Fire and rescue services and electricity network operators need a small three-axis stabilised camera to hang under their multicopters. Crews search for people, watch fire edges and inspect lines. One flight must give a wide colour view, a magnified colour view, a heat image and the distance to the target.

A national purchasing body will tender for 1,200 units a year. Bids are judged on price and upkeep: crews must be able to renew the vibration mounts without opening the unit, and take out the microSD card with a fingernail. They also push the head about by hand. Flights stop in rain, but dust must stay off the optics.

The aircraft has a raised pad, 30 mm wide and 2 mm proud, for four M2.5 screws on 22 mm across by 33.6 mm fore and aft. Its lead arrives from the rear and ends in a six-way latching plug at 1.5 mm pitch, for power and Ethernet.

The maker is a small precision machining shop with two assemblers and €40,000 for tooling. It buys in motors and sensor modules.

| Need | Target or limit |
|---|---|
| Size, looking ahead | 75 wide, 80 long, 100 mm high at most |
| Mass | 250 g at most |
| Pan; roll | ±150°; ±35° |
| Tilt | 95° down to 60° up |
| Speed | 120°/s |
| Steadiness in hover | 0.02° |
| Hand loads | 30 N sideways at the middle of the head's side; 1 N m about each axis, against its stop |
| Heat image; ranging | 640 x 512; 1,200 m |
| Supply | 15 to 80 V; 5.6 W on average at 15 V |
| Air | -10 to +40 °C; 15 m/s wind |
| Life | 1,000 flight hours |
| Price | €2,900, with at most €400 for the mechanical pieces |

---

## What the loads ask

The head needs little torque but must take rough hands. Wind at 15 m/s on a face of 49.4 x 44.6 mm gives 0.5 × 1.2 × 15² × 0.0022 × 1.1 = 0.33 N. If it acts 10 mm off an axis, that is 3.3 mN m. A 30 N push is ninety times larger, so hands size the bearings and wind sizes the motors.

## Choices that set the layout

| Question | Taken | Alternative, and why it loses |
|---|---|---|
| Drive | Direct brushless motors | Geared servos: 0.1° of gear play is five times the steadiness allowed |
| Head support | Yoke with a pod on each side | One pod: 30 N at the head's middle puts 30 × 24.95 / 2.8 = 267 N on a pitch bearing, more than the larger roll bearings are rated for |
| Roll axis | Rises 30° to the rear | Level: it fits the length limit, but the roll housing sits 22 mm lower and needs that much more neck, about 7 g if solid |
| Wiring | Twists through hollow shafts | Slip ring: ±150° doesn't need endless turning, so its price buys nothing |
| Housings | Milled and turned | Die casting: eight shapes at roughly €10,000 a die are twice the tooling money |

The sloping roll axis has a price: levelling the horizon also pans the view, so the controller must mix the axes. The pitch axis lies 6.5 mm ahead of the yaw axis, so that the head balances the arm and roll motor behind it.

## Four sensors and a motor in one head

The sensors form a block of two by two, 21 mm apart across and 17 mm in height. The block stands left of the middle, which frees the right side for a well 6 mm deep that takes the pitch motor.

Glass stops long-wave infrared, so the thermal barrel passes through a hole in the pane, as does the rangefinder's. An O-ring seals each, and a third seals the joint between the shells. The idler's bore still lets dust into the head, and gaps of 0.2 and 0.25 mm round the two colour lenses' barrels would lead it on to their glass. A silicone ring on each barrel therefore bears on the baffle from behind. All four sensors are pinned to one carrier, so they are aligned before the head is closed.

The head sweeps a radius of 27.1 mm. The yoke's inner face lies at 27.6 mm, and each side has 0.5 mm to its pod.

The processor gives off 2 W. A 2 mm pad, squeezed into a 1.75 mm gap, leads it to the grooved aluminium rear shell.

## Torque at each axis

The turning masses are estimates, balanced to 0.5 mm. Yaw feels its imbalance only when the aircraft tilts or accelerates; the table allows a full 1 g sideways.

| Axis | Mass turned | Imbalance + wind | Rated / peak | Copper loss at peak |
|---|---|---|---|---|
| Pitch | 0.12 kg | 0.6 + 3.3 = 3.9 mN m | 7 / 14 | (14 / 6.4)² = 4.8 W |
| Roll | 0.15 kg | 0.7 + 3.3 = 4.0 mN m | 10 / 20 | (20 / 8.8)² = 5.2 W |
| Yaw | 0.18 kg | 0.9 + 3.3 = 4.2 mN m | 14 / 28 | (28 / 12.6)² = 4.9 W |

The head's inertia is about 0.12 / 12 × (0.0446² + 0.0383²) = 3.5 × 10⁻⁵ kg m². The 3 mN m left at pitch reaches 120°/s in about 24 ms. The supply allows the motors 0.6 A at 12 V together, so only one can peak at a time.

## Bearings against a 30 N hand

- **Yaw:** two 6 x 13 x 3.5 bearings, 6.5 mm apart. The lower one takes 30 × 47.65 / 6.5 = 220 N, of a static 440 N.
- **Roll:** two 6 x 10 x 3 bearings, 10.5 mm apart. The front one takes 30 × 45.85 / 10.5 = 131 N, of 218 N. To gain this spacing, the rotor's nose runs 3.5 mm into a notch of the yoke and takes the front bearing along.
- **Pitch:** two 4 x 7 x 2.5 bearings on the right. The left bearing floats on its axle, so the yoke's width can't jam it, and the right pair alone takes a sideways push, 30 N along its axis.

Each pair's inner rings are clamped solid on the shaft and its thread is locked. The wave washers only set the preload while the bearing compound cures.

Hard stops lie 5° beyond the controlled range. One newton metre puts 1000 / 12.35 = 81 N on the yaw pin, about 100 N on the roll lug and 1000 / 8.35 = 120 N on the pitch pin. That last load shears its 1.5 mm steel at 68 MPa.

## Getting seven wires through three axes

One harness carries power, Ethernet and the servo bus. The yaw and roll shafts and the idler bush have 4 mm bores, which pass its 3 x 1.4 mm plug lengthwise. Yaw twists it over 55 mm, 3° per millimetre at full travel. Pitch twists it over 63 mm, in a loose turn inside the left pod. Silicone anchors keep the twist away from the plugs. A second loom feeds the three driver boards.

The aircraft's socket faces the rear, in a bay 32 mm wide. That leaves 9.6 mm beside the socket for a finger on each latch.

## How 1,200 a year are made

| Pieces | Material | Process, and what it asks |
|---|---|---|
| Plates, collar lid | Aluminium 5052-H32 | Laser-cut flat; seats of posts and safety cord reamed |
| Yaw collar, yaw cup | Aluminium 6061-T6 | Turned, then milled; the collar's bearing seats in one chucking |
| Arm, yoke, shells, carrier, pod covers | Aluminium 6061-T6 | Milled; inside corners keep a cutter's radius |
| Roll rotor, pitch base, idler axle | Aluminium 7075-T6 | Turned, then milled; thin walls want the stronger grade |
| Shafts, spacers | Stainless steel 303 | Turned from bar |
| Retainers, mount posts | Brass C360 | Turned; the retainers' notches are milled |
| Idler bush | Acetal | Turned |
| Three cable covers, baffle | PC-ABS | Injection moulded |
| Dampers, card flap | Silicone | Pressed in moulds |
| Boards | FR4 | Placed and reflowed |

Only six shapes need a mould. Motors, bearings, sensors, pane, seals, safety cord, encoder magnets and screws are bought. The three driver boards are one design, and so are the yaw and roll retainers. Two assemblers at about 1,600 hours a year have 2 × 1,600 / 1,200 = 2.7 hours a unit; a timed trial build must show whether that is enough.

## Building and mending it

1. Bond stators, magnet rings and first bearings; build the yaw joint, then the roll joint with the yoke.
2. Plug all sensor leads and the harness into the open rear of the interface board. Add the processor board and close the head.
3. Lead the harness through the left pod, bring the head into the yoke from below, and fit the idler axle and pitch motor from outside.
4. Lay the cables in the yoke's open channel. Two gaps in its wall let the harness in with its plug on. Close the covers.
5. Thread the cables through the yaw shaft, screw the arm to the cup, then fit the supply board and plates. Crimp the lower stop onto the safety cord.
6. Balance, set encoder zeros and tune.

With the unit off the aircraft, a crew renews a damper by pulling its flanges through the two plate holes. Bearings are bonded, so changing them is workshop work.

## Check against the brief

| Target | Verdict |
|---|---|
| Size | Met: 65.5 x 68.6 x 90.4 mm, of 75 x 80 x 100; the tilting head dips 4.6 mm lower |
| Mass | Met: 210 g of 250 |
| Turning range | Met: ±165°, ±40°, 110° down to 75° up, for ±150°, ±35°, 95° and 60° |
| Speed | To be tested: the motors have torque to spare for 120°/s, but the wires' resistance to twisting isn't in the torque table and must be measured at full travel |
| Steadiness | To be tested |
| 30 N push | To be tested: the yaw and roll bearings hold, but the pitch bearings take 30 N along their axis. Their maker's axial rating must be checked, and larger ones fitted if it is lower. A damper is pulled with 30 × 61.3 / (6 × 22.7) = 13.5 N looking ahead, 30 × 61.3 / (4 × 18.1) = 25.4 N panned by 90°, and at worst √(13.5² + 25.4²) = 29 N in between; a flange that slips out must be widened |
| 1 N m on stops | To be tested: the yoke's channel corner is estimated at 198 MPa, against a yield of 240 |
| Heat image, ranging | Met by the modules: 640 x 512, 1,200 m; 5.4 and 25 mm cameras give the two colour views |
| 15 to 80 V | To be tested, with surges |
| 5.6 W | To be tested: the head takes 12 × 0.37 = 4.4 W, which leaves about 0.6 W for the drives at 90 % conversion. Hard work exceeds it: imbalance and full wind alone take 0.37 + 0.21 + 0.11 = 0.69 W in the windings. If a flight's average does too, the head's electronics must draw less |
| Temperature, wind | To be tested |
| Dust; card | Dust to be tested: pane and shells are sealed, but the idler's bore leaves a way into the head. The rings that keep this dust from the two colour lenses overlap the baffle by (15.7 − 15) / 2 = 0.35 mm at the telephoto camera and (14.9 − 13.8) / 2 = 0.55 mm at the wide one. They must pass a dust test before release. Card to be tested: under a flap, a nail clicks it at 1.4 mm depth, but how far its socket then pushes it out isn't shown |
| Mount, plug | Mount met: M2.5 posts on 22 x 33.6 mm. Plug open: the six-way rear socket is a Molex Pico-Lock at 1.5 mm, and the buyer must say whether the aircraft's plug is of that make |
| Damper renewal | To be tested for pulling force; they go in from outside, with the unit off the aircraft |
| 1,000 hours | To be tested; twisting wires are the likely limit |
| Price, tooling | Not costed; milled housings, six moulds, shared boards and no slip ring serve them. Quotes must be held against €2,900, €400 and €40,000 before release |

**Weak spots.**
- A 30 N push at the head's edge acts up to 26 mm further out along the roll axis, or 27 mm further down. It raises the roll bearing's load to 30 × 72 / 10.5 = 206 N of 218, and the yaw bearing's to 345 N of 440. A corner of the rolled head is worse still for yaw, and that load has yet to be worked out.
- Only rubber carries the unit under its upper plate; if it tears or slips out, a single 1 mm steel cord between the plates keeps the camera from falling on whoever is below. The cord has 3 mm of slack, and (2 − 1) / 2 = 0.5 mm of play all round in the lower plate's hole, so that it doesn't bypass the rubber in a calm hover. If the unit sways further, the cord touches the plate and passes on vibration; the steadiness test must cover this. Before release and any flight over people, it must be proven in a drop.
- The joints' gaps and the idler's bore are open, so it has no ingress rating.
- Without power the head swings freely.

design.py (build123d, millimetres) builds the pieces and their assembly, and ends with product, the parts list, where each made piece names the folder of its shop programs. Its other words: bodies: what moves as one, the first standing still; joins: how the copies of a body hold; joints: a tree, each at 0 in the pose drawn; stops: copies that meet at the end of a range; cables: drawn only; order: each copy with the way it comes from, and how far; show: about six seconds of the product at work; stands: false if it is held, hung or bolted down; mounted: what a wall, door or bench holds; yearly: how many are made in a year; spec: the ratings, loads, sizes and flows of such a product; drives: what moves each axis; tools: tool points with their payload. Part 1 of 3:

FILE: design.py
import math
from functools import cache

from build123d import *


# ---------------------------------------------------------------- skeleton
PITCH_Y, PITCH_Z = -6.5, 22.5  # where the pitch axis crosses the roll axis
ROLL_TILT = 30  # the roll axis rises to the rear
ROLL_START = 35.3  # along the roll axis, from the pitch axis to the rotor's face
CUP_Z = 58.5  # underside of the yaw cup
POD_X = 25.2  # inner faces of the pods

# ---------------------------------------------------------------- standard parts
M14, M16, M2, M25, M3 = 1.4, 1.6, 2, 2.5, 3
PITCH = {M14: 0.3, M16: 0.35, M2: 0.4, M25: 0.45, M3: 0.35}
CLEAR = {M14: 1.6, M16: 1.8, M2: 2.2}
SCREW_HEAD = {M14: (2, 0.5), M16: (2.4, 0.5), M2: (3, 0.6)}  # JCIS 10-70 pan heads: across, high
SINK = {M14: 2.2, M16: 2.6, M2: 3.2}  # counterbores
FINE_PITCH = 0.5  # of the retainers' threads
MF106, MF74 = (6, 10, 3), (4, 7, 2.5)  # flanged bearings: bore, outside, width
FLANGE_T, FLANGE_OVER = 0.6, 1.2  # their flanges
B686 = (6, 13, 3.5)  # the bearings of yaw, without a flange
WAVE_H = 0.3  # wave washers, as fitted
YAW_SPACER_L, ROLL_SPACER_L, SHIM = 3, 7.5, (4, 5, 0.3)  # between the inner rings of yaw, roll and pitch
RING_RELIEF = 0.15  # keeps what clamps an inner ring off the outer one
YAW_MOTOR, ROLL_MOTOR, PITCH_MOTOR = (14.2, 20, 6, 22.8), (11.2, 16, 6.5, 18.8), (8.4, 14, 4.5, 16.6)  # boss, stator, stack, rotor
AIR_GAP, END_TURNS, SLOTS = 0.15, 0.7, 12
BOND = 0.04  # play of a bonded seat
SLIP = 0.02  # play of a pilot
JOURNAL = 0.01  # play of a shaft in its bearings, until the inner rings are clamped
LEAD_IN = 0.3  # chamfer of a mouth
WALL_STEP = 0.1  # keeps a cutter off the wall of the pocket above
MAGNET_D, MAGNET_BORE, MAGNET_H, MAGNET_GAP = 11, 7, 1.5, 0.3  # encoder rings, and their gap to the driver board
SPIGOT_D, SPIGOT_LEAD_IN = 6.9, 0.15  # leaves glue room in a magnet whose bore is 0.05 under
RETAINER_D, RETAINER_FLANGE_H, RETAINER_NOTCH_W, RETAINER_NOTCH_R, RETAINER_NOTCHES = 9.6, 0.5, 1.6, 3.8, 4
PIN_D, PIN_L, PIN_HOLE = 1.5, 4, 1.55  # stop pins of yaw and pitch
CABLE_BORE = 4  # of shafts, idler bush and grommet: a JST SUR plug, 3 x 1.4 across, passes lengthwise with its wires beside it
GROMMET = (CABLE_BORE, 5, 6.5)  # silicone tube: bore, outside, length
POD_CLAMP, HEAD_CLAMP = (1.2, 4.5, 4), (1.2, 2.8, 1.8)  # slit silicone tubes, squeezed onto the harness at both ends of its twist loop
YAW_RANGE, ROLL_RANGE, PITCH_RANGE = (-165, 165), (-40, 40), (-110, 75)
OVERTRAVEL = 5  # from the end of a range to its hard stop

# ---------------------------------------------------------------- damped mount
PLATE_T, PLATE_GAP = 1.5, 6.8
DAMPER_X, DAMPER_PITCH = 22.7, 18.1
LOBE_D, PLATE_WAIST = 8.7, 35
BALL_D, NECK_D, DAMPER_FLANGE_H = 10.2, 5.5, 1.7
DAMPER_BORE, DAMPER_WALL = 3.2, 1.3  # hollow of the ball
POST_X, POST_Y, POST_D, POST_H = 11, 16.8, 5.3, 2.5
POST_HOLE, POST_GRIP = 4, 0.1  # over the knurl
VENT_W, VENT_L, VENT_PITCH, VENT_Y, VENT_COUNT = 2.5, 7.6, 5.1, 6, 5
CABLE_NOTCH_W, CABLE_NOTCH_Y = 14.6, 11.5
WINDOW_D, LID, LID_T, LID_R = 23.4, (26, 28.4), 0.8, 3  # room for the supply board's parts, and its lid
FINGER_BAY_W, FINGER_BAY_Y, FINGER_BAY_R = 32, 14.5, 4.5  # 9 free beside each latch of the aircraft's plug
TETHER_AT, TETHER_D, TETHER_HOLE, TETHER_SLACK = (16.8, -16), 1, 2, 3  # safety cord, beside the aircraft's pad
TETHER_STOP_D, TETHER_HEAD_H, TETHER_SHANK_L, TETHER_STOP_L, TETHER_GRIP = 2.8, 1.2, 3, 3, 0.05  # its stops; the pad leaves 2 above the upper plate

# ---------------------------------------------------------------- yaw joint, z from the cup's underside
CUP_D, CUP_H, CUP_CHAMFER = 28.3, 10.5, 0.9
GROOVE_W, GROOVE_DEPTH, GROOVE_PITCH, GROOVE_FIRST, GROOVES = 1, 0.35, 2, 1.6, 3  # shared by cup and arm
ARM_TOP = 10.4
COLLAR_D, COLLAR_FOOT, COLLAR_STEP, COLLAR_TOP = 31.3, 10.7, 14.1, 20.4
CUP_FLOOR, CUP_RING_SEAT, CUP_RING_H, CUP_HOLE = 2.8, 3.7, 6.1, 5
YAW_FLANGE_D, YAW_FLANGE_SEAT, YAW_FLANGE_FACE, YAW_SCREW_R, YAW_SCREW_SEAT = 14, 1.5, 3.2, 5.2, 0.6
YAW_BOSS_END, YAW_STATOR, YAW_SHOULDER_D = 3.4, 3.7, 15.8
YAW_LAND_D, YAW_MOUTH_D, YAW_MOUTH_H = 11, 13.3, 0.2  # between the bearings' seats, and the upper seat's lead-in
SUPPLY_SEAT, CHAMBER_D, SOCKET_NOTCH_W = 18.9, 24.8, 15
COLLAR_SCREW_R, COLLAR_THREAD = 14, 4.4
YAW_PIN_R, YAW_PIN_IN, YAW_TRACK_W, YAW_TRACK_DEPTH = 12.35, 2.7, 2.2, 1.3
CUP_CHANNEL_W, CUP_CHANNEL_DEPTH = 3.4, 2
YAW_COVER_W, YAW_COVER_T, YAW_COVER_TIP, YAW_COVER_SHOULDER, YAW_COVER_END = 12.6, 1.4, -9.7, 0.3, 10.7
YAW_COVER_SCREW, KEY_H = (4.2, 8), 0.8
ARM_SCREW_X, ARM_SCREW_Z, ARM_SCREW_SEAT = 2.2, 5.5, 17.6
ARM_WAY_D, ARM_WAY_Z, ARM_WAY_END = 4.8, 1.5, 21  # cable way from cup to neck

# ---------------------------------------------------------------- roll joint, z from the rotor's face, y up the neck
HOUSING_D, NECK_W, NECK_FLARE = 21.4, 11, 9
ARM_FRONT, ARM_BACK, ARM_KNEE_R, ARM_THROAT_R, ARM_CHAMFER, ARM_LEDGE = 3, 14, 7, 2.5, 0.8, 10.9
CONE_SMALL, CONE_LARGE, CONE_H, CONE_LAND = 14.4, 20.2, 2.7, 0.3
NOSE_L, NOSE_CHAMFER, NOSE_WALL = 3.5, 0.6, 0.5  # the cone runs on into the yoke, and takes the front bearing with it
ROLL_FLANGE_D, ROLL_FLANGE_T, ROTOR_FLOOR, ROTOR_PILOT_D, ROTOR_PILOT_H = 12.6, 1.4, 1.9, 5.2, 1
ROLL_RING_SEAT, ROLL_RING_H = 2.3, 7.5
SKIRT_D, SKIRT_TOP, SKIRT_LEAD_IN, SKIRT_GAP = 19.8, 3.9, 0.2, 0.2  # pilots the magnet ring all round, inside the housing
ROLL_POCKET_D, ROLL_STATOR, ROLL_SHOULDER_D, ROLL_WEB = 19.3, 2.9, 12.4, 10.4
LUG_ANGLE, LUG_TOP, LUG_NOTCH_FLOOR = 34, 5.4, 5.6  # the roll stop, under the housing
LUG_ROOT_R, LUG_ROOT_ANGLE = 1.6, 7  # its fillets on the skirt, and their room in the housing
NECK_POCKET_W, NECK_POCKET_SPAN, NECK_POCKET_FLOOR, NECK_SLOT_W = 8, (12.3, 20.8), 5, 3.6
ARM_COVER_INSET, ARM_COVER_END, ARM_COVER_SCREW = 0.5, 21.8, (4, 10.7)
DOME_D, DOME_RIM, DOME_TOP, DOME_TOP_D, COVER_WALL = 21, 15.5, 18.4, 15.8, 1  # high enough for the harness to bend over the roll driver

# ---------------------------------------------------------------- yoke, y along the roll axis
POD_D, YOKE_T, POD_BLEND = 21.7, 8.5, 3.5
POD_SEAT_X, POD_LEAN, POD_COVER_T, POD_COVER_R, POD_COVER_L = 31.1, 2.5, 1.2, 1, 26.4
YOKE_CORNER, YOKE_BACK_X, YOKE_CHAMFER, YOKE_CHAMFER_START, YOKE_CHAMFER_END = 25.6, 18, 0.6, 20.5, 13.2
YOKE_INSIDE = [(POD_X, 23.5), (21.8, 27.6)]  # clears the swing of the head
POD_GROOVE_X, POD_GROOVE_PITCH, POD_GROOVE_W, POD_GROOVE_END, POD_GROOVE_START, RUN_OUT_R = 26.2, 1.5, 0.8, 18.2, -55, 3
POD_SCREW_R, POD_SCREW_ANGLE = 8.35, 135
POD_POCKET_D, POD_WEB, POD_HOLE, POD_BOSS_D, POD_THREAD, POD_COVER_RECESS = 19.2, 1.5, 14.3, 3, 2.8, 0.6
SIDE_SLOT_W, SIDE_SLOT_END, POD_LEAD_IN_W = 4.4, 24, 11
ENTRY_R, ENTRY_DEPTH = 1.5, 1  # the harness lies in this groove of the left pod while the head goes in
CHANNEL_W, CHANNEL_TOP, CHANNEL_X, CHANNEL_START, CHANNEL_Y, CHANNEL_IN = 2.2, 1.6, 27.7, 21.6, 29.5, 2.1
LAY_IN_L, LAY_IN_DEPTH = 3, 1.5  # gaps in the channel's wall, under the covers
YOKE_COVER_START, YOKE_COVER_SCREW, YOKE_COVER_KEY = 19, (15, 33), 9
HUB_SCREW_X, HUB_SCREW_ROWS, HUB_FLANGE = 4.4, (2, -1.2), 1.2
HUB_NOTCH_W, HUB_NOTCH_R, HUB_RIB_W, HUB_RIB_TOP = 17.4, 2.1, 22, 6.5  # room for the rotor's nose, and a rib that makes up for it
POD_CLAMP_Y, POD_CLAMP_Z = 12, 3.4  # in the left side slot, under the pod cover

# ---------------------------------------------------------------- pitch joint, z outward from a pod's inner face
BASE_D, BASE_TOP, BASE_FLATS, BASE_SCREW_ANGLE, BASE_RECESS_D = 19, 2.5, 13.9, 35, 11.6
PITCH_BOSS_END, PITCH_STATOR, PITCH_SHOULDER_D = -3.7, -5.4, 9.8
PITCH_PILOT_DEPTH, PITCH_JOURNAL_IN, RELIEF_W, RELIEF_D, DRIVER_SLOT, DRIVER_SLOT_W = 0.8, 0.6, 1, 2.5, 0.8, 1
WELL_FLOOR, WELL_RING_SEAT, WELL_HUB_D, WELL_STEP_D = -6.5, -5.8, 5, 15.4
IDLER_BORE, IDLER_END, IDLER_SCREW_ANGLE = 5, -3.2, -25
BUSH_BORE, BUSH_GRIP, BUSH_HEAD_D, BUSH_SEAT, BUSH_MOUTH, BUSH_LIP = CABLE_BORE, 0.06, 7.8, 1, 6, 0.3
PITCH_PIN_ANGLE, PITCH_TRACK_W, PITCH_TRACK_DEPTH, PIN_PAD_D, PIN_PAD_TOP = 225, 2.2, 1.2, 3, 3.1

# ---------------------------------------------------------------- head, z forward from the pitch axis, y up
HEAD_W, SIDE_LEAN = 49.4, 13
BODY, BEZEL, PANE = (HEAD_W, 44.6, 20.8, 6), (HEAD_W, 39.4, 5.2, 4.9), (46.4, 35.7, 5.6, 3.4)  # wide, high, upright part of a side, corner
HEAD_FRONT, CREASE, HEAD_BACK = 18.1, 8.9, -20.2
RIM_H, RIM_INSET, RIM_R = 1.1, 0.25, 1  # the rounded rim that stands on the bezel, round the pane
SEAM = -15.2  # between the shells
BACK_H, BACK_CHAMFER = 36, 1.4
FIN_COUNT, FIN_PITCH, FIN_W, FIN_H, FIN_FOOT, FIN_CREST, FIN_CHAMFER = 6, 3.4, 1.1, 1, (6.1, -13.6), (3, -11.5), 0.3
TELE, WIDE, THERMAL, RANGER = (-13, 8.9), (8, 8.8), (-13, -8.05), (7.8, -8.05)
TELE_OPENING, LOWER_OPENING, WIDE_OPENING = 15, 15.5, 13.8
HOOD_MOUTH, HOOD_THROAT, HOOD_FLOOR, HOOD_R = (-4, 18.55, 1, 16), (-1, 16.6, 1.3, 15.8), 11.9, 1  # left, right, bottom, top
HOOD_COLLAR = (16.4, 14.6, 0.9)  # round the wide lens: foot, top, high
PANE_T, PANE_FRONT, PANE_PLAY, BAFFLE_T, HOOD_WALL = 1, 18, 0.1, 1, 1.1  # thicknesses
SHELL_WALL, CAVITY_R, CAVITY_FLOOR, FRONT_STEP_INSET = 1, 3.2, 14.8, (0.9, 38.8)
APERTURE, APERTURE_R, APERTURE_FLOOR = (-21, 19.6, -16.3, 17.2), (7, 2.2), 10.6  # in the front wall
IDLER_WALL_X, MOTOR_BLOCK_X, MOTOR_BLOCK_H, BLOCK_END = -21.7, 16.3, 19.2, -10
RIB_X, SHELL_SCREW_X, RIB_Y, RIB_W, RIB_THREAD = 9.5, 12.7, 19.2, 3.6, 3.4  # each rib takes a screw of the carrier and one of the rear shell
CARD_SLOT, CARD_RECESS, CARD_Z, CARD_RECESS_DEPTH = (14, 2.4), (24, 3.4), -10.6, 0.4
FLAP_T, FLAP_PLAY, FLAP_GRIP, FLAP_BEAD, FLAP_HOLLOW = 0.6, 0.2, 0.2, (0.3, 0.4), (12.6, 1.4)  # bead: behind the wall, thick
ANCHOR_X, ANCHOR_D, ANCHOR_HEAD = -10.3, 1.5, (2.3, 0.7)  # tethers the flap
NAIL_X, NAIL_NOTCH, NAIL_DEPTH, FLAP_TAB_END = 10.4, (5, 3.4), 0.7, 9.6
TONGUE_H, TONGUE_PLAY, TONGUE_CHAMFER, TONGUE_INSIDE, REAR_POCKET_H, REAR_FLOOR, REAR_SCREW_SEAT = 1.6, 0.05, 0.2, 2.3, 37, -18.2, -16.2
CORD, SEAL_GROOVE_W, SEAL_GROOVE_DEPTH = 0.8, 1, 0.6  # O-ring between the shells
LENS_CORD, LENS_GROOVE_W, LENS_GLAND = 1, 1.3, 0.8  # O-rings on the two open barrels
TELE_RING, WIDE_RING = (14.4, 15.7, 1), (13.1, 14.9, 1)  # grip the colour lenses' barrels, and bear on the baffle from behind
COOLING_COUNT, COOLING_PITCH, COOLING_W, COOLING_L, COOLING_DEPTH = 9, FIN_PITCH, 2.2, 31, 1.1

# ---------------------------------------------------------------- sensors and boards but for the lenses
CARRIER_FACE, CARRIER_T, CARRIER_RIGHT, CARRIER_H, EAR_W, CARRIER_PLAY = -7, 1.2, 19.9, 34.6, 3.2, 0.03
BOARD_BOSS, BOARD_BOSS_D, CARD_GUIDE, CARD_GUIDE_END = (10.5, 14.3), 3.4, (12, 0.8), -9.8
SENSOR_FIXING, SENSOR_PIN_D, SENSOR_PIN_H = (5.5, 3.3), 2, 1  # two screws on one diagonal, two pins on the other
FLEX_SLOT = (12, 3)  # passes a Hirose BM24-40 plug, 9.6 long, with its stiffener
HARNESS_NOTCH, HARNESS_X, HARNESS_Y = 2.5, -20.4, 0.8  # the notch squeezes the head's clamp
LENS_D, LOWER_BARREL_D, HOLDER_R = {"tele": 9.6, "wide": 10.7, "thermal": 9, "ranger": 5.4}, 15.1, 3.5
LENS_Z = {"tele": 13.4, "wide": 11.2, "thermal": 14.2, "ranger": 14.2}
RANGER_PITCH, RANGER_MOUTH, RANGER_SCREWS, RANGER_SCREW_D = 7.6, 6.7, 6.6, 3
BOARD_T, PROCESSOR_T, BOARD_R = 0.8, 1, 1
DRIVER_D, DRIVER_HOLE, DRIVER_SCREW_R, DRIVER_PAD_D, DRIVER_NOTCH, LEAD_NOTCH, LEAD_ANGLE = 18.6, 4.2, 8, 2.6, (9.2, 2.6), (9.2, 1), 148
LEAD_SLOT, YAW_LEAD, ROLL_LEAD, PITCH_LEAD_R = (4, 2.2), (9.1, 132), (8.1, LEAD_ANGLE), 6.2  # the slot passes the motor's plug; radius, angle
SUPPLY_D, SUPPLY_SCREW_R, SUPPLY_SLOT, SUPPLY_TONGUE = 24.6, 10.9, (7.6, 4.4), (14.8, 16)
SOCKET, SOCKET_MOUTH_Y = (12.75, 6.1, 2), 15.6  # Molex Pico-Lock 504050-0691
HEAD_BOARD, HEAD_BOARD_R, INTERFACE_Z, STACK_GAP, STACK_Y = (41, 34), 4, -11.5, 2, 14.2
BOARD_NOTCH, GYRO_SLOT, GYRO_SLOT_Y = (-17, 0.2, 4), (10, 2), 8.3  # harness and gyro lead pass to the interface board's rear; the notch's end, y and width
CAMERA_SOCKETS = [(-14.2, 7.6), (14.2, 7.6), (-14.2, -8)]  # on that rear face: telephoto, wide, thermal
CAMERA_SOCKET, CAMERA_TONGUE, CAMERA_PLUG, MATED_H, CONTACT_GRIP = (10.3, 2, 0.75), (9.2, 1.2, 0.65), (9.6, 2.6, 0.4), 0.8, 0.02  # Hirose BM24-40
PLUG_PAD_T = 1.2  # foam behind each camera's plug; the processor board squeezes it by a third
CARD_TONGUE_W, CARD_TONGUE_END = 16.2, -20.7  # brings the card socket to the slot
IMU_AT, IMU_BOARD, IMU_SCREWS, IMU_PAD_H = (-2.5, 1.9), (19, 9), 15, 0.5
CHIP_W, CHIP_H, CHIP_AT, HEAT_PAD_T = 14, 1.15, (0, 0), 2

# ---------------------------------------------------------------- worked out
PLATE_L = 2 * DAMPER_PITCH + LOBE_D
DAMPERS = [(side * DAMPER_X, row * DAMPER_PITCH) for side in (-1, 1) for row in (-1, 0, 1)]
CUP_GROOVES = [ARM_TOP - GROOVE_FIRST - i * GROOVE_PITCH for i in range(GROOVES)]
ARM_GROOVES = [GROOVE_FIRST + i * GROOVE_PITCH for i in range(GROOVES)]
POD_GROOVES = [POD_GROOVE_X + i * POD_GROOVE_PITCH for i in range(GROOVES)]
RETAINER_H = RETAINER_FLANGE_H + MAGNET_H
HUB_Y = ROLL_START - NOSE_L
ROLL_FLANGE_SEAT = NOSE_WALL - NOSE_L
ROLL_FLANGE_FACE = ROLL_FLANGE_SEAT + ROLL_FLANGE_T
ROLL_BOSS_END = ROLL_FLANGE_FACE + RING_RELIEF + FLANGE_T
YAW_PAIR, ROLL_PAIR, PITCH_PAIR = YAW_BOSS_END, ROLL_BOSS_END - FLANGE_T, PITCH_BOSS_END - FLANGE_T  # where each pair of bearings starts
YAW_RETAINER, ROLL_RETAINER, PITCH_SHAFT_SEAT = PAIR_ENDS = [start + 2 * bearing[2] + between for start, bearing, between in (
    (YAW_PAIR, B686, YAW_SPACER_L), (ROLL_PAIR, MF106, ROLL_SPACER_L), (PITCH_PAIR, MF74, SHIM[2]))]
YAW_WEB_TOP, ROLL_WEB_TOP = (z - FLANGE_T for z in PAIR_ENDS[:2])
YAW_LAND, YAW_WASHER_SEAT = YAW_PAIR + B686[2], YAW_RETAINER - B686[2] - WAVE_H
ROLL_WASHER_SEAT, PITCH_WASHER_SEAT = (z - FLANGE_T - WAVE_H for z in PAIR_ENDS[1:])
YAW_DRIVER, ROLL_DRIVER, PITCH_DRIVER = (z + RETAINER_H + MAGNET_GAP for z in PAIR_ENDS)
HEAD_SIDE = HEAD_W / 2 - POD_X
WELL_HUB = PITCH_PAIR
PITCH_SHAFT_TIP = MOTOR_BLOCK_X - POD_X
BEZEL_Z = HEAD_FRONT - RIM_H
BAFFLE_BACK = PANE_FRONT - PANE_T - BAFFLE_T
CARRIER_BACK = CARRIER_FACE - CARRIER_T
PROCESSOR_Z = INTERFACE_Z - BOARD_T - STACK_GAP
SEAL_Z = SEAM + SEAL_GROOVE_W / 2 + WALL_STEP
CAVITY_INSET = SHELL_WALL + WALL_STEP / 2
LEAN_SLOPE = math.tan(math.radians(POD_LEAN))
DOWN = (Align.CENTER, Align.CENTER, Align.MAX)
UP = (Align.CENTER, Align.CENTER, Align.MIN)

# Frames of the joints, in the product
YAW = Pos(0, 0, CUP_Z)
YOKE = Pos(0, PITCH_Y, PITCH_Z) * Rot(ROLL_TILT, 0, 0)
ROLL = YOKE * Location(Plane((0, ROLL_START, 0), x_dir=(-1, 0, 0), z_dir=(0, 1, 0)))
HEAD = Pos(0, PITCH_Y, PITCH_Z) * Location(Plane.XZ)
OVER = Rot(180, 0, 0)
# Frames within the yoke, the arm and the head
SIDES = [Location(), Rot(0, 180, 0)]
POD = Location(Plane.YZ.offset(POD_X))
POD_INSIDE = POD * Rot(0, 0, POD_SCREW_ANGLE - 90)
POD_SEAT = Pos(POD_SEAT_X, 0, 0) * Rot(0, 0, POD_LEAN) * Location(Plane.YZ)
HUB = YOKE.inverse() * ROLL * Pos(0, 0, -NOSE_L)
YAW_IN_ARM = ROLL.inverse() * YAW
MOTOR_SIDE, IDLER_SIDE = (HEAD.inverse() * YOKE * side * POD for side in SIDES)
CARD_SIDE = Pos(0, -BODY[1] / 2, CARD_Z) * Rot(90, 0, 0)
REARWARD = Location(Plane((0, 0, 0), x_dir=(1, 0, 0), z_dir=(0, 1, 0)))


def polar(radius, angle):
    return radius * math.cos(math.radians(angle)), radius * math.sin(math.radians(angle))


def corners(x, y):
    return [(i * x, j * y) for i in (-1, 1) for j in (-1, 1)]


def pair(x, y):
    return [(-x, y), (x, y)]


def diagonal(hand):
    x, y = SENSOR_FIXING
    return [(x, hand * y), (-x, -hand * y)]


COLLAR_SCREWS = [polar(COLLAR_SCREW_R, 45 + 90 * i) for i in range(4)]
SUPPLY_SCREWS = [polar(SUPPLY_SCREW_R, 30 + 120 * i) for i in range(3)]
YAW_SCREWS = [polar(YAW_SCREW_R, 30 + 120 * i) for i in range(3)]
DRIVER_SCREWS = pair(DRIVER_SCREW_R, 0)
BASE_SCREWS, IDLER_SCREWS = ([polar(POD_SCREW_R, angle + turn) for turn in (0, 180)] for angle in (BASE_SCREW_ANGLE, IDLER_SCREW_ANGLE))
POD_SCREWS = [polar(POD_SCREW_R, POD_SCREW_ANGLE + turn) for turn in (0, 180)]
HUB_SCREWS = [at for row in HUB_SCREW_ROWS for at in pair(HUB_SCREW_X, row)]
SENSORS = [TELE, WIDE, THERMAL, RANGER]
SENSOR_HANDS = {TELE: 1, WIDE: -1, THERMAL: -1, RANGER: 1}  # which diagonal has the screws, so that their heads miss the inertial board
SENSOR_HOLES, SENSOR_PINS = ([(x + dx, y + dy) for x, y in SENSORS for dx, dy in diagonal(way * SENSOR_HANDS[x, y])] for way in (1, -1))
CARRIER_SCREWS, SHELL_SCREWS = corners(RIB_X, RIB_Y), corners(SHELL_SCREW_X, RIB_Y)
IMU_HOLES = [(IMU_AT[0] + dx, IMU_AT[1]) for dx, _ in pair(IMU_SCREWS / 2, 0)]
YAW_PIN, PITCH_PIN = (0, -YAW_PIN_R), polar(POD_SCREW_R, PITCH_PIN_ANGLE)
AXLE_PIN = polar(POD_SCREW_R, PITCH_PIN_ANGLE - POD_SCREW_ANGLE + 90)


# ================================================================ features
def hole(d, depth):
    """A round hole down from each current location."""
    Cylinder(d / 2, depth, align=DOWN, mode=Mode.SUBTRACT)


def drilled_depth(d, thread):
    return thread + 2 * PITCH[d]


def tapped(d, thread):
    """A blind thread, and the tap's room under it."""
    hole(d, thread)
    hole(d - PITCH[d], drilled_depth(d, thread))


def at_height(points, z):
    return [(x, y, z) for x, y in points]


def broken(outline):
    """Corners (diameter, z) or (diameter, z, chamfer) of a turned piece, as points (radius, z)."""
    points, result = [Vector(c[0] / 2, c[1]) for c in outline], []
    for i, (corner, point) in enumerate(zip(outline, points)):
        neighbours = (points[i - 1], points[(i + 1) % len(points)])
        result += [point + (n - point).normalized() * corner[2] for n in neighbours] if len(corner) > 2 else [point]
    return [(p.X, p.Y) for p in result]


def half_section(outline):
    with BuildSketch(Plane.XZ) as section:
        Polygon(*broken(outline), align=None)
    return section.sketch


def rounded_inside(sketch, radius, step=0):
    """A pocket's outline with the corners that a cutter of that radius leaves, stepped in from the wall above it."""
    with BuildSketch() as pocket:
        add(sketch)
        offset(amount=-radius - step)
        offset(amount=radius)
    return pocket.sketch


def stop_track(radius, width, middle, travel):
    """The arc slot in which a stop pin has that much travel."""
    sweep_angle = travel - 2 * math.degrees((width - PIN_D) / 2 / radius)
    with BuildSketch() as track:
        SlotArc(CenterArc((0, 0), radius, middle - sweep_angle / 2, sweep_angle, mode=Mode.PRIVATE), width)
    return track.sketch


def span_rectangle(span, radius, more=0):
    left, right, bottom, top = span
    with BuildSketch() as rectangle:
        with Locations(((left + right) / 2, (bottom + top) / 2)):
            RectangleRounded(right - left + 2 * more, top - bottom + 2 * more, radius + more)
    return rectangle.sketch


def lead_slot(radius, angle):
    with BuildSketch() as slot:
        with Locations(polar(radius, angle)):
            SlotOverall(*LEAD_SLOT, rotation=angle + 90)
    return slot.sketch


def lead_in(d, size=LEAD_IN):
    """Chamfers the mouth of a hole at each current location."""
    Cone(d / 2, d / 2 + size, size, align=DOWN, mode=Mode.SUBTRACT)


def level(z, sketch):
    return Pos(0, 0, z) * sketch


# ================================================================ damped mount
def plate_outline():
    with BuildSketch() as outline:
        Rectangle(PLATE_WAIST, PLATE_L)
        with GridLocations(0, DAMPER_PITCH, 1, 3):
            SlotOverall(2 * DAMPER_X + LOBE_D, LOBE_D)
        fillet([v for v in outline.vertices() if abs(abs(v.X) - PLATE_WAIST / 2) < 0.01 and abs(v.Y) < DAMPER_PITCH], 3)
        with Locations(*DAMPERS):
            Circle(NECK_D / 2, mode=Mode.SUBTRACT)
        with Locations(TETHER_AT):
            Circle(TETHER_HOLE / 2, mode=Mode.SUBTRACT)
    return outline.sketch


@cache
def make_upper_plate():
    with BuildPart() as plate:
        with BuildSketch() as flat:
            add(plate_outline())
            with Locations((0, CABLE_NOTCH_Y)):
                Rectangle(CABLE_NOTCH_W, PLATE_L, align=(Align.CENTER, Align.MIN), mode=Mode.SUBTRACT)
            fillet([v for v in flat.vertices() if abs(abs(v.X) - CABLE_NOTCH_W / 2) < 0.01], 1)
            with GridLocations(VENT_PITCH, 2 * VENT_Y, VENT_COUNT, 2):
                SlotOverall(VENT_L, VENT_W, rotation=90, mode=Mode.SUBTRACT)
        extrude(amount=PLATE_T)
        with Locations(*at_height(corners(POST_X, POST_Y), PLATE_T)):
            hole(POST_HOLE, PLATE_T)
    return plate.part


@cache
def make_lower_plate():
    """Its bay opens out behind the socket, so that two fingers squeeze the latches of the aircraft's plug."""
    with BuildPart() as plate:
        with BuildSketch() as flat:
            add(plate_outline())
            Circle(WINDOW_D / 2, mode=Mode.SUBTRACT)
            Rectangle(SOCKET_NOTCH_W, PLATE_L, align=(Align.CENTER, Align.MIN), mode=Mode.SUBTRACT)
            with Locations((0, FINGER_BAY_Y)):
                RectangleRounded(FINGER_BAY_W, PLATE_L, FINGER_BAY_R, align=(Align.CENTER, Align.MIN), mode=Mode.SUBTRACT)
            fillet([v for v in flat.vertices() if abs(abs(v.X) - SOCKET_NOTCH_W / 2) < 0.01], 1)
            fillet([v for v in flat.vertices().group_by(Axis.Y)[-1] if abs(abs(v.X) - FINGER_BAY_W / 2) < 0.01], 1)
        extrude(amount=PLATE_T)
        with Locations(*at_height(COLLAR_SCREWS, PLATE_T)):
            hole(CLEAR[M2], PLATE_T)
    return plate.part


@cache
def make_collar_lid():
    """Roofs the supply board and its socket; a bead of silicone closes the gap round the socket."""
    with BuildPart() as lid:
        with BuildSketch():
            RectangleRounded(*LID, LID_R)
        extrude(amount=LID_T)
        with Locations(*at_height(COLLAR_SCREWS, LID_T)):
            hole(CLEAR[M2], LID_T)
    return lid.part


DAMPER_H = PLATE_GAP + 2 * (PLATE_T + DAMPER_FLANGE_H)


def damper_hollow():
    with BuildPart() as hollow:
        Sphere(BALL_D / 2 - DAMPER_WALL)
        Cylinder(BALL_D, PLATE_GAP - 2 * DAMPER_WALL, mode=Mode.INTERSECT)
        Cylinder(DAMPER_BORE / 2, DAMPER_H)
    return hollow.part


@cache
def make_damper():
    with BuildPart() as damper:
        Sphere(BALL_D / 2)
        Cylinder(BALL_D, PLATE_GAP, mode=Mode.INTERSECT)
        Cylinder(NECK_D / 2, DAMPER_H)
        with Locations(*[(0, 0, end * (DAMPER_H - DAMPER_FLANGE_H) / 2) for end in (-1, 1)]):
            Cylinder(LOBE_D / 2, DAMPER_FLANGE_H)
        fillet([e for e in damper.edges().filter_by(GeomType.CIRCLE) if abs(e.radius - LOBE_D / 2) < 0.01], 0.55)
        add(damper_hollow(), mode=Mode.SUBTRACT)
    return damper.part


POST = [(POST_D, -POST_H, 0.15), (POST_D, 0), (POST_HOLE + POST_GRIP, 0), (POST_HOLE + POST_GRIP, PLATE_T, 0.3), (M25, PLATE_T), (M25, -POST_H)]


@cache
def make_mount_post():
    """Takes an M2.5 screw from the aircraft; its head bears under the upper plate, and its shank is knurled."""
    with BuildPart() as post:
        revolve(half_section(POST), Axis.Z)
    return post.part


# ================================================================ yaw joint
def seat(bearing):
    """Leaves room for retaining compound."""
    return bearing[1] + SLIP


def journal(bearing):
    return bearing[0] - JOURNAL


def flange_recess(bearing):
    return bearing[1] + FLANGE_OVER + 0.4


def inner_ring_d(bearing):
    return bearing[0] + 0.3 * (bearing[1] - bearing[0])


YAW_STATOR_TOP = YAW_STATOR + YAW_MOTOR[2]
COLLAR = [(COLLAR_D, COLLAR_TOP, 0.2), (COLLAR_D, COLLAR_STEP, 0.3), (CUP_D, COLLAR_STEP), (CUP_D, COLLAR_FOOT, 0.2),
          (YAW_SHOULDER_D, COLLAR_FOOT), (YAW_SHOULDER_D, YAW_STATOR_TOP), (YAW_MOTOR[0], YAW_STATOR_TOP), (YAW_MOTOR[0], YAW_BOSS_END, 0.2),
          (seat(B686), YAW_BOSS_END, 0.2), (seat(B686), YAW_LAND), (YAW_LAND_D, YAW_LAND), (YAW_LAND_D, YAW_WASHER_SEAT), (seat(B686), YAW_WASHER_SEAT),
          (seat(B686), YAW_WEB_TOP - YAW_MOUTH_H), (YAW_MOUTH_D, YAW_WEB_TOP), (YAW_MOUTH_D, SUPPLY_SEAT), (CHAMBER_D, SUPPLY_SEAT), (CHAMBER_D, COLLAR_TOP, 0.2)]
BOARD_THREAD = 2.4


def board_pocket(d, lobes, steps):
    """A round pocket; the lobes that take a board's screws stand in from its wall."""
    with BuildSketch() as pocket:
        Circle(d / 2)
        for x, y in lobes:
            SlotCenterPoint((1.5 * x, 1.5 * y), (x, y), DRIVER_PAD_D, mode=Mode.SUBTRACT)
    return rounded_inside(pocket.sketch, 1.6, steps * WALL_STEP)


def socket_notch():
    return span_rectangle((-SOCKET_NOTCH_W / 2, SOCKET_NOTCH_W / 2, 0, COLLAR_D * 2 / 3), 2.1)


@cache
def make_yaw_collar():
    """Stands still; carries the yaw stator and bearings, and houses two boards."""
    with BuildPart() as collar:
        revolve(half_section(COLLAR), Axis.Z)
        extrude(level(YAW_DRIVER, board_pocket(CHAMBER_D, SUPPLY_SCREWS, 1)), SUPPLY_SEAT - YAW_DRIVER, mode=Mode.SUBTRACT)
        extrude(level(YAW_WEB_TOP, board_pocket(CHAMBER_D, SUPPLY_SCREWS + DRIVER_SCREWS, 2)), YAW_DRIVER - YAW_WEB_TOP, mode=Mode.SUBTRACT)
        with Locations(*at_height(COLLAR_SCREWS, COLLAR_TOP)):
            tapped(M2, COLLAR_THREAD)
        with Locations(*at_height(SUPPLY_SCREWS, SUPPLY_SEAT)):
            tapped(M14, BOARD_THREAD)
        with Locations(*at_height(DRIVER_SCREWS, YAW_DRIVER)):
            tapped(M14, BOARD_THREAD)
        extrude(level(COLLAR_FOOT, lead_slot(*YAW_LEAD)), YAW_WEB_TOP - COLLAR_FOOT, mode=Mode.SUBTRACT)
        extrude(level(SUPPLY_SEAT, socket_notch()), COLLAR_TOP - SUPPLY_SEAT, mode=Mode.SUBTRACT)
        with Locations((*YAW_PIN, COLLAR_FOOT + YAW_PIN_IN)):
            hole(PIN_HOLE, YAW_PIN_IN)
    return collar.part


CUP = [(CUP_D, CUP_H, 0.2), (CUP_D, 0, CUP_CHAMFER), (CUP_HOLE, 0, 0.5), (CUP_HOLE, YAW_FLANGE_SEAT), (YAW_FLANGE_D, YAW_FLANGE_SEAT),
       (YAW_FLANGE_D, CUP_FLOOR, 0.3), (YAW_MOTOR[3] - 1.4, CUP_FLOOR), (YAW_MOTOR[3] - 1.4, CUP_RING_SEAT), (YAW_MOTOR[3], CUP_RING_SEAT),
       (YAW_MOTOR[3], CUP_H, 0.3)]
YAW_TRACK = (YAW_PIN_R, YAW_TRACK_W, -90, YAW_RANGE[1] - YAW_RANGE[0] + 2 * OVERTRAVEL)
ARM_SCREWS = [Pos(x, ARM_SCREW_SEAT, z) * REARWARD for x, z in pair(ARM_SCREW_X, ARM_SCREW_Z)]


def cup_channel():
    with BuildSketch() as channel:
        SlotCenterPoint((0, CUP_D / 4), (0, 0), CUP_CHANNEL_W)
    return channel.sketch


@cache
def make_yaw_cup():
    """The yaw rotor: holds the magnet ring and carries the arm."""
    with BuildPart() as cup:
        revolve(half_section(CUP), Axis.Z)
        with BuildSketch(Plane.XZ):
            with Locations(*[(CUP_D / 2 - GROOVE_DEPTH + GROOVE_W / 2, z) for z in CUP_GROOVES]):
                Circle(GROOVE_W / 2)
        revolve(axis=Axis.Z, mode=Mode.SUBTRACT)
        extrude(level(CUP_H, stop_track(*YAW_TRACK)), -YAW_TRACK_DEPTH, mode=Mode.SUBTRACT)
        extrude(cup_channel(), CUP_CHANNEL_DEPTH, mode=Mode.SUBTRACT)
        with Locations(*[Pos(at) * OVER for at in YAW_SCREWS]):
            hole(SINK[M16], YAW_SCREW_SEAT)
            hole(CLEAR[M16], YAW_FLANGE_SEAT)
        with Locations(*[Pos(at) * OVER for at in pair(*YAW_COVER_SCREW)]):
            hole(M14, CUP_RING_SEAT)
        with Locations(*ARM_SCREWS):
            hole(M2, ARM_SCREW_SEAT - CUP_D / 3)
    return cup.part


def shaft_outline(shoulder, retainer, flange_d, flange_face):
    """From the bore at the threaded end, down the journal to the rim of the flange."""
    end = retainer + RETAINER_H
    return [(CABLE_BORE, end, 0.2), (journal(MF106), end, 0.3), (journal(MF106), shoulder), (inner_ring_d(MF106), shoulder),
            (inner_ring_d(MF106), flange_face), (flange_d - SLIP, flange_face, 0.2)]


YAW_SHAFT = [*shaft_outline(YAW_PAIR, YAW_RETAINER, YAW_FLANGE_D, YAW_FLANGE_FACE), (YAW_FLANGE_D - SLIP, YAW_FLANGE_SEAT, 0.3), (CABLE_BORE, YAW_FLANGE_SEAT, 1)]


@cache
def make_yaw_shaft():
    """Hollow for the harness; its end is threaded M6 x 0.5."""
    with BuildPart() as shaft:
        revolve(half_section(YAW_SHAFT), Axis.Z)
        with Locations(*at_height(YAW_SCREWS, YAW_FLANGE_FACE)):
            hole(M16, YAW_FLANGE_FACE)
    return shaft.part


def spacer_outline(length):
    return [(MF106[0] + SLIP, 0, 0.15), (inner_ring_d(MF106), 0), (inner_ring_d(MF106), length), (MF106[0] + SLIP, length, 0.15)]


@cache
def make_yaw_spacer():
    with BuildPart() as spacer:
        revolve(half_section(spacer_outline(YAW_SPACER_L)), Axis.Z)
    return spacer.part


@cache
def make_bearing_spacer():
    with BuildPart() as spacer:
        revolve(half_section(spacer_outline(ROLL_SPACER_L)), Axis.Z)
    return spacer.part


def magnet_seat(bearing, z):
    """A collar on the inner ring, and the flange and spigot that take the encoder magnet."""
    return [(inner_ring_d(bearing), z), (inner_ring_d(bearing), z + RING_RELIEF), (RETAINER_D, z + RING_RELIEF), (RETAINER_D, z + RETAINER_FLANGE_H),
            (SPIGOT_D, z + RETAINER_FLANGE_H), (SPIGOT_D, z + RETAINER_H, SPIGOT_LEAD_IN)]


RETAINER = [(MF106[0], 0), *magnet_seat(MF106, 0), (MF106[0], RETAINER_H)]


def retainer_notches():
    with BuildSketch() as notches:
        with PolarLocations(RETAINER_NOTCH_R, RETAINER_NOTCHES):
            SlotOverall(2 * RETAINER_NOTCH_W, RETAINER_NOTCH_W, align=(Align.MIN, Align.CENTER))
    return notches.sketch


@cache
def make_retainer():
    """Tightened to 0.3 N m by a castle socket from above, it clamps inner rings and spacer against the shaft's shoulder.

    Its thread is primed and locked with medium anaerobic threadlocker (Loctite 243), which breaks away at about 0.7 N m.
    """
    with BuildPart() as retainer:
        revolve(half_section(RETAINER), Axis.Z)
        extrude(retainer_notches(), RETAINER_H, mode=Mode.SUBTRACT)
    return retainer.part


@cache
def make_yaw_cover():
    """Closes the cable channel under the cup."""
    with BuildPart() as cover:
        with BuildSketch() as plan:
            half = YAW_COVER_W / 2
            Polygon((0, YAW_COVER_TIP), (half, YAW_COVER_SHOULDER), (half, YAW_COVER_END), (-half, YAW_COVER_END), (-half, YAW_COVER_SHOULDER), align=None)
            fillet(plan.vertices(), 0.5)
        extrude(amount=-YAW_COVER_T)
        with BuildSketch():
            Circle(CUP_HOLE / 2 - 0.1)
            with Locations((0, -1)):
                Rectangle(CUP_HOLE, CUP_HOLE, align=(Align.CENTER, Align.MAX), mode=Mode.INTERSECT)
        extrude(amount=KEY_H)
        with Locations(*[Pos(x, y, -YAW_COVER_T) * OVER for x, y in pair(*YAW_COVER_SCREW)]):
            hole(SINK[M14], SCREW_HEAD[M14][1])
            hole(CLEAR[M14], YAW_COVER_T)
    return cover.part


# ================================================================ arm and roll joint
NECK_L = 45
ARM_THREAD = 2.6
SKIRT_ROOM_D, SKIRT_ROOM_FLOOR, SKIRT_ROOM_CHAMFER = SKIRT_D + 2 * SKIRT_GAP, SKIRT_TOP + SKIRT_GAP, 0.4


def arm_outline(inset=0):
    """Housing and neck, seen along the roll axis."""
    with BuildSketch() as outline:
        Circle(HOUSING_D / 2 - inset)
        Rectangle(NECK_W - 2 * inset, NECK_L, align=(Align.CENTER, Align.MIN))
        fillet([v for v in outline.vertices() if 0 < v.Y < HOUSING_D], NECK_FLARE + inset)
    return outline.sketch


def arm_point(z, height, y=None):
    """In the arm's side view: the point at a height above the cup's underside, either at z or y behind the yaw axis."""
    a, b = ((YAW_IN_ARM * Pos(0, t, height)).position for t in (0, 1))
    point = a + (b - a) * (y if z is None else (z - a.Z) / (b.Z - a.Z))
    return point.Y, point.Z


def arm_back(inset):
    """Side view of all that lies inside a line which follows the arm's back and top."""
    knee = arm_point(ARM_BACK - inset, ARM_TOP - inset)
    with BuildSketch(Plane.YZ) as side:
        Polygon((-HOUSING_D, ARM_BACK - inset), knee, arm_point(None, ARM_TOP - inset, 0), (-HOUSING_D, -HOUSING_D), align=None)
        fillet(side.vertices().sort_by_distance(knee)[0], ARM_KNEE_R - inset)
    return side.sketch


def arm_side():
    knee, throat = arm_point(ARM_BACK, ARM_TOP), arm_point(ARM_FRONT, -YAW_COVER_T)
    with BuildSketch(Plane.YZ) as side:
        Polygon((-HOUSING_D, ARM_FRONT), (-HOUSING_D, ARM_BACK), knee, arm_point(None, ARM_TOP, ARM_LEDGE), arm_point(None, -YAW_COVER_T, ARM_LEDGE), throat, align=None)
        fillet(side.vertices().sort_by_distance(knee)[0], ARM_KNEE_R)
        fillet(side.vertices().sort_by_distance(throat)[0], ARM_THROAT_R)
    return side.sketch


def arm_grooves():
    with BuildPart() as grooves:
        for inset in ARM_GROOVES:
            extrude(arm_back(inset - GROOVE_W / 2), HOUSING_D, both=True)
            extrude(arm_back(inset + GROOVE_W / 2), HOUSING_D, both=True, mode=Mode.SUBTRACT)
        extrude(arm_outline(GROOVE_DEPTH), NECK_L, both=True, mode=Mode.SUBTRACT)
    return grooves.part


def lug_sector(angle):
    """So many degrees of the housing's rim, about its lowest point."""
    with BuildSketch() as sector:
        Polygon((0, 0), *[polar(HOUSING_D, -90 + way * angle / 2) for way in (-1, 0, 1)], align=None)
    return sector.sketch


def lug_notch(more=0):
    with BuildSketch() as notch:
        add(lug_sector(LUG_ANGLE + ROLL_RANGE[1] - ROLL_RANGE[0] + 2 * (OVERTRAVEL + more)))
        Circle(ROLL_MOTOR[1] / 2, mode=Mode.SUBTRACT)
    return notch.sketch


def driver_pads():
    with BuildSketch() as pads:
        with Locations(*DRIVER_SCREWS):
            Circle(DRIVER_PAD_D / 2 - WALL_STEP)
    return pads.sketch


def neck_pocket():
    return span_rectangle((-NECK_POCKET_W / 2, NECK_POCKET_W / 2, *NECK_POCKET_SPAN), 2.1)


def neck_slot():
    return span_rectangle((-NECK_SLOT_W / 2, NECK_SLOT_W / 2, ROLL_POCKET_D / 2 - NECK_SLOT_W, NECK_POCKET_SPAN[0] + NECK_SLOT_W), 1.6)


@cache
def arm_skin():
    with BuildPart() as skin:
        extrude(arm_outline(), NECK_L, both=True)
        extrude(arm_side(), HOUSING_D, both=True, mode=Mode.INTERSECT)
        ledge_end = arm_point(None, -YAW_COVER_T, ARM_LEDGE)
        front = [e for e in skin.edges() if e.center().Z < ARM_FRONT + 0.01 and e.center().Y < ledge_end[0] - 0.01
                 and (abs(e.center().X) > NECK_W / 2 - 0.01 or e.center().Y < 0)]
        chamfer(front, ARM_CHAMFER)
    return skin.part

@cache
def make_arm():
    """Its saddle is screwed to the yaw cup; its housing carries the roll stator, bearings and driver board."""
    with BuildPart() as arm:
        add(arm_skin())
        add(arm_grooves(), mode=Mode.SUBTRACT)
        with Locations(YAW_IN_ARM):
            Cylinder(CUP_D / 2, 2 * CUP_H, align=UP, mode=Mode.SUBTRACT)
        # motor room round the bearing boss, a step for the rotor's skirt, and the notch in which its lug swings
        with Locations(Pos(0, 0, ARM_FRONT) * OVER):
            hole(SKIRT_ROOM_D, SKIRT_ROOM_FLOOR - ARM_FRONT)
            lead_in(SKIRT_ROOM_D, SKIRT_ROOM_CHAMFER)
        revolve(half_section([(0, 0), (ROLL_POCKET_D, 0), (ROLL_POCKET_D, ROLL_WEB), (0, ROLL_WEB)]), Axis.Z, mode=Mode.SUBTRACT)
        stator_top = ROLL_STATOR + ROLL_MOTOR[2]
        revolve(half_section([(0, ROLL_WEB), (ROLL_SHOULDER_D, ROLL_WEB), (ROLL_SHOULDER_D, stator_top), (ROLL_MOTOR[0], stator_top),
                              (ROLL_MOTOR[0], ROLL_BOSS_END), (0, ROLL_BOSS_END)]), Axis.Z)
        extrude(lug_notch(), LUG_NOTCH_FLOOR, mode=Mode.SUBTRACT)
        extrude(lug_notch(LUG_ROOT_ANGLE), SKIRT_ROOM_FLOOR, mode=Mode.SUBTRACT)
        with Locations((0, 0, ARM_BACK)):
            hole(seat(MF106), ARM_BACK - ROLL_BOSS_END)
            hole(flange_recess(MF106), ARM_BACK - ROLL_WASHER_SEAT)
        # board room, and the cable's way down the neck
        extrude(level(ROLL_WEB_TOP, board_pocket(ROLL_POCKET_D, DRIVER_SCREWS, 0)), ARM_BACK, mode=Mode.SUBTRACT)
        extrude(level(ARM_BACK, driver_pads()), ROLL_DRIVER - ARM_BACK)
        extrude(level(NECK_POCKET_FLOOR, neck_pocket()), ARM_BACK, mode=Mode.SUBTRACT)
        extrude(level(ROLL_WEB_TOP, neck_slot()), ARM_BACK, mode=Mode.SUBTRACT)
        with Locations(YAW_IN_ARM * Pos(0, ARM_WAY_END, ARM_WAY_Z) * REARWARD):
            hole(ARM_WAY_D, ARM_WAY_END)
        with Locations(*[YAW_IN_ARM * at for at in ARM_SCREWS]):
            hole(CLEAR[M2], ARM_SCREW_SEAT)
            Cylinder(SINK[M2] / 2, ARM_BACK, align=UP, mode=Mode.SUBTRACT)
        with Locations(*at_height(DRIVER_SCREWS, ROLL_DRIVER)):
            tapped(M14, BOARD_THREAD)
        with Locations(*at_height(pair(*ARM_COVER_SCREW), ARM_BACK)):
            tapped(M14, ARM_THREAD)
        extrude(level(ROLL_WEB, lead_slot(*ROLL_LEAD)), ROLL_WEB_TOP - ROLL_WEB, mode=Mode.SUBTRACT)
    return arm.part


def dome_hollow():
    rim, shift = DOME_D - 2 * COVER_WALL, COVER_WALL / 3
    return half_section([(0, ARM_BACK), (rim, ARM_BACK), (rim, DOME_RIM - shift), (DOME_TOP_D - 2 * shift, DOME_TOP - COVER_WALL), (0, DOME_TOP - COVER_WALL)])


@cache
def make_arm_cover():
    """Closes the board room and the neck."""
    with BuildPart() as cover:
        with BuildSketch(Plane.XY.offset(ARM_BACK)) as plan:
            add(arm_outline(ARM_COVER_INSET))
            Rectangle(2 * HOUSING_D, 2 * ARM_COVER_END, mode=Mode.INTERSECT)
            fillet(plan.vertices().group_by(Axis.Y)[-1], 1)
        extrude(amount=COVER_WALL)
        revolve(half_section([(0, ARM_BACK), (DOME_D, ARM_BACK), (DOME_D, DOME_RIM), (DOME_TOP_D, DOME_TOP), (0, DOME_TOP)]), Axis.Z)
        revolve(dome_hollow(), Axis.Z, mode=Mode.SUBTRACT)
        with Locations(*at_height(pair(NECK_POCKET_W / 2 - COVER_WALL / 2 - 0.1, sum(NECK_POCKET_SPAN) / 2), ARM_BACK)):
            Box(COVER_WALL, 3, KEY_H, align=DOWN)
        with Locations(*at_height(pair(*ARM_COVER_SCREW), ARM_BACK + COVER_WALL)):
            hole(CLEAR[M14], COVER_WALL)
            Cylinder(SINK[M14] / 2, DOME_TOP - ARM_BACK, align=UP, mode=Mode.SUBTRACT)  # room for the heads in the dome's rim
    return cover.part


ROLL_PILOT_END = -NOSE_L - ROTOR_PILOT_H
ROLL_SHAFT = [*shaft_outline(ROLL_PAIR, ROLL_RETAINER, ROLL_FLANGE_D, ROLL_FLANGE_FACE), (ROLL_FLANGE_D - SLIP, ROLL_FLANGE_SEAT, 0.2),
              (ROTOR_PILOT_D - SLIP, ROLL_FLANGE_SEAT), (ROTOR_PILOT_D - SLIP, ROLL_PILOT_END, 0.15), (CABLE_BORE, ROLL_PILOT_END, 0.3)]


@cache
def make_roll_shaft():
    """Hollow for the harness; the yoke's screws draw its flange onto the rotor, and its end is threaded M6 x 0.5."""
    with BuildPart() as shaft:
        revolve(half_section(ROLL_SHAFT), Axis.Z)
        with Locations(*at_height(HUB_SCREWS, ROLL_FLANGE_FACE)):
            hole(M16, ROLL_FLANGE_T)
    return shaft.part


LUG_FOOT = (CONE_H - CONE_LAND) * (HOUSING_D - CONE_SMALL) / (CONE_LARGE - CONE_SMALL)
ROTOR_BORE, LUG_INSIDE_D, CLEAR_OF_ROTOR = ROTOR_PILOT_D + 0.3, ROLL_MOTOR[3] + 2 * SKIRT_LEAD_IN, HOUSING_D + 4
ROLL_ROTOR = [(HOUSING_D, LUG_TOP), (HOUSING_D, LUG_FOOT), (CONE_SMALL, 0), (CONE_SMALL, -NOSE_L, NOSE_CHAMFER), (ROTOR_BORE, -NOSE_L), (ROTOR_BORE, ROLL_FLANGE_SEAT),
              (ROLL_FLANGE_D, ROLL_FLANGE_SEAT), (ROLL_FLANGE_D, ROTOR_FLOOR, 0.2), (ROLL_MOTOR[1], ROTOR_FLOOR), (ROLL_MOTOR[1], ROLL_RING_SEAT),
              (ROLL_MOTOR[3], ROLL_RING_SEAT), (ROLL_MOTOR[3], SKIRT_TOP - SKIRT_LEAD_IN), (LUG_INSIDE_D, SKIRT_TOP), (LUG_INSIDE_D, LUG_TOP)]


def rotor_outline(d):
    """A circle and the lug that stands out from it."""
    with BuildSketch() as outline:
        add(lug_sector(LUG_ANGLE))
        Circle(d / 2)
        fillet([v for v in outline.vertices() if -d / 2 < v.Y < -1], LUG_ROOT_R)
    return outline.sketch


@cache
def make_roll_rotor():
    """The cone in front of the arm. Its skirt pilots the magnet ring over 1.6 all round, and its lug is the roll stop: 1 N m is 100 N on it."""
    with BuildPart() as rotor:
        revolve(half_section(ROLL_ROTOR), Axis.Z)
        for z, kept in ((-NOSE_L, rotor_outline(CONE_LARGE)), (CONE_H, rotor_outline(SKIRT_D)), (SKIRT_TOP, lug_sector(LUG_ANGLE))):
            with BuildSketch(Plane.XY.offset(z)):
                Circle(CLEAR_OF_ROTOR / 2)
                add(kept, mode=Mode.SUBTRACT)
            extrude(amount=LUG_TOP - z, mode=Mode.SUBTRACT)
        with Locations(*at_height(HUB_SCREWS, ROLL_FLANGE_SEAT)):
            hole(CLEAR[M16], NOSE_WALL)
    return rotor.part


# ================================================================ yoke and pitch joint
YOKE_TIP = Vector(POD_SEAT_X + POD_COVER_T - YOKE_CORNER * LEAN_SLOPE, YOKE_CORNER)
YOKE_SLANT = (Vector(YOKE_BACK_X, ROLL_START) - YOKE_TIP).normalized()
YOKE_UNDERSIDE = COVER_WALL - YOKE_T / 2
ENTRY_X = ENTRY_R - ENTRY_DEPTH - POD_X


def on_slant(inset=0, x=None, y=None):
    """A point on a line that runs inset from the yoke's cut corner."""
    start = YOKE_TIP + Vector(-YOKE_SLANT.Y, YOKE_SLANT.X) * inset
    point = start + YOKE_SLANT * ((x - start.X) / YOKE_SLANT.X if y is None else (y - start.Y) / YOKE_SLANT.Y)
    return point.X, point.Y


def hub_notch():
    return span_rectangle((-HUB_NOTCH_W / 2, HUB_NOTCH_W / 2, HUB_Y, ROLL_START + 2 * HUB_NOTCH_R), HUB_NOTCH_R)


def hub_rib():
    with BuildSketch() as rib:
        with Locations((0, HUB_Y)):
            Rectangle(HUB_RIB_W, HUB_Y - YOKE_INSIDE[-1][1], align=(Align.CENTER, Align.MAX))
    return rib.sketch


def yoke_plan():
    front = -POD_D / 2
    knee = (YOKE_TIP.Y - YOKE_SLANT.Y * POD_COVER_T / (YOKE_SLANT.X + LEAN_SLOPE * YOKE_SLANT.Y))
    right = [(POD_X, front), (POD_SEAT_X - front * LEAN_SLOPE, front), on_slant(y=knee), (YOKE_BACK_X, ROLL_START)]
    ring = YOKE_INSIDE[::-1] + right
    with BuildSketch() as plan:
        Polygon(*ring, *[(-x, y) for x, y in ring[::-1]], align=None)
        fillet([v for v in plan.vertices() if 0 < v.Y and abs(v.Y - knee) > 0.01], 4.2)
    return plan.sketch


def yoke_rear(start):
    with BuildSketch() as rear:
        add(yoke_plan())
        with Locations((0, start)):
            Rectangle(4 * POD_X, POD_D, align=(Align.CENTER, Align.MIN), mode=Mode.INTERSECT)
    return rear.sketch


def yoke_chamfers():
    """What comes off the top's inner and outer edges, from behind the grooves to beside the hub."""
    with BuildPart() as bar:
        extrude(yoke_rear(YOKE_CHAMFER_START), YOKE_T / 2)
        top = bar.edges().group_by(Axis.Z)[-1]
        chamfer([e for e in top if e.center().Y > YOKE_CHAMFER_START + 0.1 and abs(e.center().X) < CHANNEL_X], YOKE_CHAMFER)
    with BuildPart() as chamfers:
        extrude(yoke_rear(YOKE_CHAMFER_START), YOKE_T / 2)
        add(bar.part, mode=Mode.SUBTRACT)
        Box(2 * YOKE_CHAMFER_END, 4 * ROLL_START, 2 * YOKE_T, mode=Mode.SUBTRACT)
    return chamfers.part


def pod_profile(length, inset=0):
    """A pod and its arm, seen from the side."""
    with BuildSketch() as profile:
        Circle(POD_D / 2 - inset)
        Rectangle(length, YOKE_T - 2 * inset, align=(Align.MIN, Align.CENTER))
        fillet([v for v in profile.vertices() if 0 < v.X < POD_D / 2 and abs(v.Y) > 1], POD_BLEND + inset)
    return profile.sketch
